**Hand-over after the visit: 5 mL pipette tip**

The customer runs water and food laboratories. They need a plain disposable tip, without filter, for hand-held 0.5 to 5 mL air-displacement pipettes. Staff fit it in a rack, often with wet gloves, and throw it off after one transfer. They want 5 million a year at no more than €0.06 each ex works, in bulk bags.

**Use**
- Draws 5 mL of water in about 4 s, with at most 3 kPa of suction in the tip. The level must be visible, and nothing may drip on the way.
- At least 30 mm of air between a full draw and the pipette.
- At most 4 g; they pay for waste by weight.
- Usual fitting push 35 N, hardest 60 N. A thumb gives the ejector 45 N at most, and that must always be enough.
- Stays tight through repeated 1 N sideways touches at the outlet.
- Autoclaved at 121 °C for 20 minutes; stored down to -80 °C; fitted at room temperature. Meets water, ethanol and bleach.

**Must fit**
- Pipette cone: 14.6 mm across its end, edge radius 0.3, widening 0.07 mm in diameter per mm. No standard fixes it; use these figures until we have measured theirs.
- Ejector sleeve: bore 16.5 mm, resting 17 mm above the cone's end, stroke 4 mm.
- Rack: 13.5 mm holes at 20 mm pitch, floor 143 mm below the plate's top.
- Narrowest tube: 13 mm bore, 120 mm deep, the last 20 mm tapering to 5 mm. The tip must reach the floor, with everything wider than the bore at least 15 mm above the tube's mouth.

**Our means**
We have packing and assembly lines, thermoforming, extrusion, blow and injection moulding, clean rooms and a toolroom. Outside suppliers provide rubber parts, porous media, film, machined parts and sterilising.

## Design

**What the tube, the rack and the pipette leave open**

The tube needs 120 mm of reach plus 15 mm of clearance, so at least 135 mm must hang below the widest part. The rack allows 143 mm. I take 141 mm: 6 mm over the minimum, and 2 mm off the rack's floor.

That gap matters. The flat ring at the nozzle's end has only about 2 mm² of area, so a hard push standing on it would give over 30 MPa, about where polypropylene yields. The rack plate must take the push instead. I design for 67 N, a little over the customer's hardest 60 N.

Above the plate sits a 19 mm collar that takes the cone. The whole tip is 160 mm long and 18 mm across its rim, which leaves 2 mm between neighbours in the rack.

**A slim barrel with a long nozzle**

The barrel tapers from 12.7 to 10.9 mm outside over 101 mm. With the nozzle on the tube's floor, the part level with the tube's mouth is 12.3 mm across, so it clears the 13 mm bore by 0.3 mm a side. A barrel of that width down to the outlet would jam in the tube's tapered floor. The last 40 mm is therefore a nozzle, from 10.4 down to 2.3 mm.

The bore below the collar holds 9.5 mL. A 5 mL draw stands about 92 mm above the orifice and leaves about 52 mm of air below the cone. A tip with only 120 mm below the collar would still hold the sample, but its wide collar would sit at the tube's mouth.

**The orifice: suction against dripping**

Five millilitres in 4 s is 1.25 mL/s. Through a 1.1 mm orifice (0.95 mm²) that is 1.3 m/s, or 0.9 kPa of velocity pressure. With half as much again for entry loss, and 0.9 kPa for the liquid column, the tip needs about 2.2 kPa. A 0.7 mm orifice would need over 5 kPa for velocity alone. A 2 mm one would nearly halve the hold of surface tension, from 0.26 to 0.14 kPa. I keep 1.1 mm.

From the full level down, the bore only narrows. No ledge there holds liquid back.

**Gripping the cone without a seal ring**

A soft ring would seal at a lower push. It would also add a second material and an assembly step or second shot to a six-cent article, and another substance to clear for the autoclave. I let the tip's own wall stretch over the cone.

A socket that matches the cone over its full depth looks simplest. Any small error of taper then makes it bear at one end only, and nobody knows which. A single short land seals, but it has to resist rocking within its own length. So I use two lands of the cone's taper:

- a guide land from 0.6 to 2 mm deep, behind a lead-in that opens to 16.2 mm
- a seal land from 12 mm down to the ledge at 18 mm.

Between them the socket narrows more slowly than the cone, to 15.3 mm at 10 mm deep, which leaves about 0.17 mm a side there. The relief is never wider than the guide land, so it is no undercut.

A 1 N touch at the outlet puts about 12 N sideways on the guide land: 147 mm of lever over 12 mm between the lands.

**How hard it holds, and how hard it lets go**

The cone enters freely for 14.5 mm and touches both lands together. I estimate that 35 N drives it 0.5 mm further and stretches the lands by 0.035 mm. At a friction of 0.2, the wall presses back with 35 / (0.2 + 0.035) = 149 N all round. The contact is about 180 mm², so the mean pressure is 0.8 MPa, far above the air pressure it has to seal. That counts on both lands bearing: how far moulding and autoclaving put one out against the other must be measured before release.

The worst stretch comes from 67 N at a low friction of 0.12: about 0.10 mm, or 0.7% of hoop strain. Polypropylene should spring back from about 1.2%.

Ejection takes (0.2 - 0.035) / (0.2 + 0.035) = 0.7 of the push, so 25 N after 35 N and 42 N after 60 N. At a friction of 0.28 the share is 0.78, and 60 N leaves 47 N, more than the thumb has.

A ledge just beyond the usual seat would cap this. But a socket 0.1 mm too wide lets the cone 1.4 mm deeper, and such a ledge would stop it before the lands wedge. I keep the seal, so the hard ejection has to be cured in the resin: a medical grade whose friction on the cone stays between 0.12 and 0.24, dry, wet and autoclaved, since 60 × (0.24 - 0.035) / (0.24 + 0.035) = 44.7 N. The tip can't be released until such a grade has proved itself on the customer's cone. The model below doesn't specify such a grade yet. The ledge stays 3 mm beyond the usual seat.

**Polypropylene, 0.7 mm thick**

Polystyrene and low-density polyethylene do not survive 121 °C. Polycarbonate does, but it costs more and can crack in ethanol under the socket's lasting stretch. Medical polypropylene takes the heat and the liquids, and uncoloured it shows the level.

The barrel wall is 0.7 mm. At 1 mm the barrel alone would add about 0.9 g and bring the tip to 4.5 g, over the limit. At 0.7 mm the tip weighs 3.6 g. A 1 N side load bends the barrel's root to only 1.9 MPa.

The bore's steeper taper starts 3 mm before the nozzle's. If both started together, the wall just past the step would be 0.45 mm; now it is 0.74 mm. The wall ends at 0.6 mm around the orifice.

**Collar, ribs and shoulder**

Eighteen round-topped ribs stand about 0.3 mm proud, for wet gloves, and stiffen a wall that is 0.67 mm at its thinnest between them. They run out in a bevel above the shoulder.

The shoulder is a 1 mm web. Its flat face overlaps the edge of the rack's hole by about 0.67 mm all round when centred, so 67 N gives 2.3 MPa. The rim's flat end is 0.9 mm wide and takes the ejector sleeve.

**Moulding it in one shot**

Drawn-down extruded tube would make a barrel and nozzle, but not two accurate lands. Injection moulding makes all of it at once. Eight cavities on a 12 s cycle give 5 million in about 2,100 hours.

The process shapes the part:

- Every outside diameter falls toward the nozzle, so an unsplit cavity draws off along the axis and leaves no seam on the barrel.
- The 0.25 mm step at the nozzle's root is where two cavity inserts meet.
- The bore narrows all the way, at 0.5° a side or more, so the tip strips off one core pin.
- The pin is long and ends at 1.1 mm. It is piloted in the cavity beyond the orifice to keep the wall even.
- Two opposed gates at the rim load the pin evenly and stay about 11 mm from the seal land.
- The flow path is about 230 wall thicknesses, which calls for a high-flow grade.
- The stripper pushes on the rim's flat face.

**From mould to bag**

Nothing is bought in but resin and bags, and nothing is assembled. The order is mould, strip, degate, inspect by camera for flash, bow and short shots, try samples from each cavity on a master cone, and bag.

**Check against the brief**

- Air above 5 mL: met, at least 49 mm against the 30 asked, even with the cone on the ledge.
- Tube: met by a straight tip, 0.3 mm a side at the mouth and 21 mm of clearance above it. Bow in moulding would eat into the 0.3 mm, so moulded tips have to be tried in the tube before the tool is passed.
- Rack: met, 2 mm off the floor.
- Draw: met by calculation, about 2.2 of the 3 kPa allowed.
- Visible level, no dripping, hold in wet gloves: to be tested.
- Mass: met, 3.6 g against 4 g.
- Fitting at 35 and 60 N: to be tested; the estimated strain leaves room.
- Ejection force: missed at the worst. After 60 N it takes 42 N at usual friction and 47 N at high friction.
- Ejection stroke: met only while the errors of socket and cone together stay within 0.1 mm. The tightest fit then needs 3.9 of the 4 mm. Whether sockets keep to that isn't shown; their spread, also after the autoclave, has to be known before the tip is released.
- Side touches of 1 N: to be tested. At 2 N I expect the tip to creep and lose some grip.
- 121 °C, -80 °C, ethanol and bleach: to be tested on moulded tips.
- Volume: met on paper, with one eight-cavity tool.
- Price: not costed, so €0.06 isn't shown. One material, one shot, no assembly and a thin wall serve it, but resin, machine time, inspection and bags must be priced before we commit to it.

The cone is the largest risk. If it is more than about 0.14 mm small for the socket, the rim reaches the resting sleeve before the usual grip builds up. The target pipette must be measured before the core is cut.

design.py (build123d, millimetres) builds the pieces and their assembly, and ends with product, the parts list, where each made piece names the folder of its shop programs. Its other words: bodies: what moves as one, the first standing still; order: each copy with the way it comes from, and how far; yearly: how many are made in a year; spec: the ratings, loads, sizes and flows of such a product.

FILE: design.py
"""5 mL pipette tip: one polypropylene moulding. Its own axis is z, from the mouth to the orifice."""
from math import atan, cos, degrees, radians

from build123d import *


# Outside
LENGTH = 160
RIM_L, RIM_D, RIM_END_D = 1.8, 18, 17.8
COLLAR_L, COLLAR_D, COLLAR_END_D = 19, 16.9, 16.4
BEVEL_L, SHOULDER_D = 2.2, 15.2
BARREL_L, BARREL_D, BARREL_END_D = 101, 12.7, 10.9  # draft rounded up to 0.5° a side
NOZZLE_D, NOZZLE_END_D = 10.4, 2.3
STEP_R, EDGE_R, CORNER_R = 0.1, 0.2, 0.3
BEVEL_Z = COLLAR_L - BEVEL_L
STEP_Z = COLLAR_L + BARREL_L

# Round-topped ribs on the collar
RIBS, RIB_R = 18, 1.2
CREST_D, CREST_END_D = 17.5, 17.1

# The pipette's cone, assumed: 5 mL cones differ between makers
CONE_END_D, CONE_TAPER = 14.6, 0.07  # the taper of hand pipettes, on the diameter
ENTRY, SQUEEZE = 15, 0.035  # its depth and its press in the socket after a usual push

# Socket: two lands of the cone's taper wedge on it together, and nothing is undercut
MOUTH_D, LEAD_L = 16.2, 0.6  # lead-in
GUIDE_Z = 2  # the guide land ends here; it keeps the tip from rocking
RELIEF_Z, RELIEF_D, RAMP_R = 10, 15.3, 3  # the waist stays clear of the cone
SEAL_Z = 12  # the seal land, far from the gates, runs from here to the ledge
LEDGE_Z, LEDGE_D = 18, 12

# Bore
WALL = 0.7
BLEND_L = 3  # the bore starts to narrow this far before the step
ORIFICE_D = 1.1  # leaves a wall of 0.6


def land(z):
    """The point of the socket's taper that lies z from the mouth, in a half section."""
    return (CONE_END_D - SQUEEZE + CONE_TAPER * (ENTRY - z)) / 2, z


def corners(sketch, z):
    """The corners of a half section that lie z from the mouth, from the axis outward."""
    return sketch.vertices().filter_by_position(Axis.Y, z - 0.01, z + 0.01).sort_by(Axis.X)


def make_outside():
    """Rim, ribbed collar, bevelled shoulder, barrel, step and nozzle."""
    with BuildPart() as outside:
        # Collar and ribs
        with BuildSketch(Plane.XZ):
            Polygon((0, 0), (COLLAR_D / 2, 0), (COLLAR_END_D / 2, COLLAR_L), (0, COLLAR_L), align=None)
        revolve(axis=Axis.Z)
        with BuildSketch(Plane.XY, mode=Mode.PRIVATE) as rib_section:
            with Locations(Pos(CREST_D / 2 - RIB_R, 0) * Rot(Z=180)):
                Circle(RIB_R)
        run = Vector((CREST_END_D - CREST_D) / 2, 0, COLLAR_L)
        rib = extrude(rib_section.sketch, amount=run.length, dir=run, mode=Mode.PRIVATE)
        with PolarLocations(0, RIBS, start_angle=180 / RIBS):
            add(rib)
        # The ribs run out in the shoulder's bevel
        with BuildSketch(Plane.XZ):
            Polygon((SHOULDER_D / 2, COLLAR_L), (CREST_D / 2, BEVEL_Z), (CREST_D / 2, COLLAR_L), align=None)
        revolve(axis=Axis.Z, mode=Mode.SUBTRACT)
        # Rim
        Cone(RIM_D / 2, RIM_END_D / 2, RIM_L, align=(Align.CENTER, Align.CENTER, Align.MIN))
        # Barrel and nozzle
        with BuildSketch(Plane.XZ) as section:
            Polygon((0, COLLAR_L), (BARREL_D / 2, COLLAR_L), (BARREL_END_D / 2, STEP_Z),
                    (NOZZLE_D / 2, STEP_Z), (NOZZLE_END_D / 2, LENGTH), (0, LENGTH), align=None)
            fillet(corners(section, STEP_Z), STEP_R)
            fillet(corners(section, LENGTH)[-1], EDGE_R)
        revolve(axis=Axis.Z)
        # Both edges of the shoulder
        fillet(outside.edges().filter_by_position(Axis.Z, COLLAR_L - 0.01, COLLAR_L + 0.01), CORNER_R)
    return outside.part


def make_bore():
    """The room inside: lead-in, guide land, relief, seal land, ledge, barrel and nozzle."""
    with BuildPart() as bore:
        with BuildSketch(Plane.XZ) as section:
            Polygon((0, 0), (MOUTH_D / 2, 0), land(LEAD_L), land(GUIDE_Z), (RELIEF_D / 2, RELIEF_Z),
                    land(SEAL_Z), land(LEDGE_Z), (LEDGE_D / 2, LEDGE_Z), (BARREL_D / 2 - WALL, COLLAR_L),
                    (BARREL_END_D / 2 - WALL, STEP_Z - BLEND_L), (ORIFICE_D / 2, LENGTH), (0, LENGTH), align=None)
            fillet(corners(section, RELIEF_Z) + corners(section, SEAL_Z), RAMP_R)
            fillet(corners(section, LEAD_L) + corners(section, LEDGE_Z), CORNER_R)
        revolve(axis=Axis.Z)
    return bore.part


def make_tip():
    outside, bore = make_outside(), make_bore()
    with BuildPart() as tip:
        add(outside)
        add(bore, mode=Mode.SUBTRACT)
    return tip.part


LEAN = degrees(atan((RIM_D - BARREL_END_D) / 2 / STEP_Z))
MOUTH_HEIGHT = RIM_D / 2 * cos(radians(LEAN))
LYING = Location((0, 0, MOUTH_HEIGHT), (0, 90 + LEAN, 0))


def lying(z, y=0):
    return [round(v, 2) for v in (LYING * Pos(0, y, z)).position]


if __name__ == "__main__":
    tip = make_tip()
    assembly = Compound(children=[
        LYING * tip,  # Tip-1
    ])

GRIP_TRAVEL = SQUEEZE / CONE_TAPER  # the last of the cone's entry, in which it stretches the lands
EJECT_TRAVEL = 2  # what is left of the sleeve's stroke of 4 once it meets the rim
GRIP_AT, RIM_AT = lying(COLLAR_L / 2), lying(0, (RIM_D + MOUTH_D) / 4)
LAND_FRICTION = "friction of the socket's two lands, wedged on the cone"

product = {
    "name": "5 mL pipette tip",
    "yearly": 5_000_000,
    "pieces": {"Tip": {"folder": "tip", "material": "PP medical", "finish": "clear"}},
    "bodies": {"tip": ["Tip-1"]},
    "order": [{"put": ["Tip-1"]}],
    "spec": {
        "size": [LENGTH, RIM_D, RIM_D],
        "grams": 3.6,
        "mates": [],  # no standard fixes a 5 mL cone
        "wetted": ["Tip-1"],
        "meets": ["water", "ethanol", "bleach", "autoclave"],
        "range_c": [-80, 121],  # off the pipette; it is mounted at room temperature
        "loads": [{"on": "Tip-1", "newtons": 67, "way": [1, 0, 0], "at": lying(LEDGE_Z, LEDGE_D / 2)}],
        "flows": [{"of": "water", "bar": 0.03, "in": lying(LENGTH - 1), "out": lying(1), "bore": 1}],
        # Drawing and delivering move only the pipette's plunger. The cone's forces are for a friction of 0.2.
        "acts": [
            {"act": "lift", "mate": "tip", "from": 0, "to": 50, "grip": "Tip-1", "at": GRIP_AT,
             "by": ["weight"], "curve": [[0, 0.035], [50, 0.035]], "source": "worked"},
            {"act": "tip on", "mate": "5 mL pipette cone", "from": 0, "to": ENTRY, "grip": "Tip-1", "at": GRIP_AT,
             "by": [LAND_FRICTION], "curve": [[0, 0], [ENTRY - GRIP_TRAVEL, 0], [ENTRY, 35]], "source": "worked"},
            {"act": "wipe the nozzle", "mate": "tube 50", "from": 0, "to": 10, "grip": "Tip-1", "at": GRIP_AT,
             "by": ["friction on the vessel's wall"], "curve": [[0, 0], [0.5, 0.1], [10, 0.1]], "source": "worked"},  # at an assumed touch of 0.5 N
            {"act": "tip eject", "mate": "5 mL pipette cone", "from": 0, "to": EJECT_TRAVEL, "grip": "Tip-1", "at": RIM_AT,
             "by": [LAND_FRICTION], "curve": [[0, 0], [0.05, 25], [GRIP_TRAVEL, 0], [EJECT_TRAVEL, 0]], "source": "worked"},
        ],
    },
}
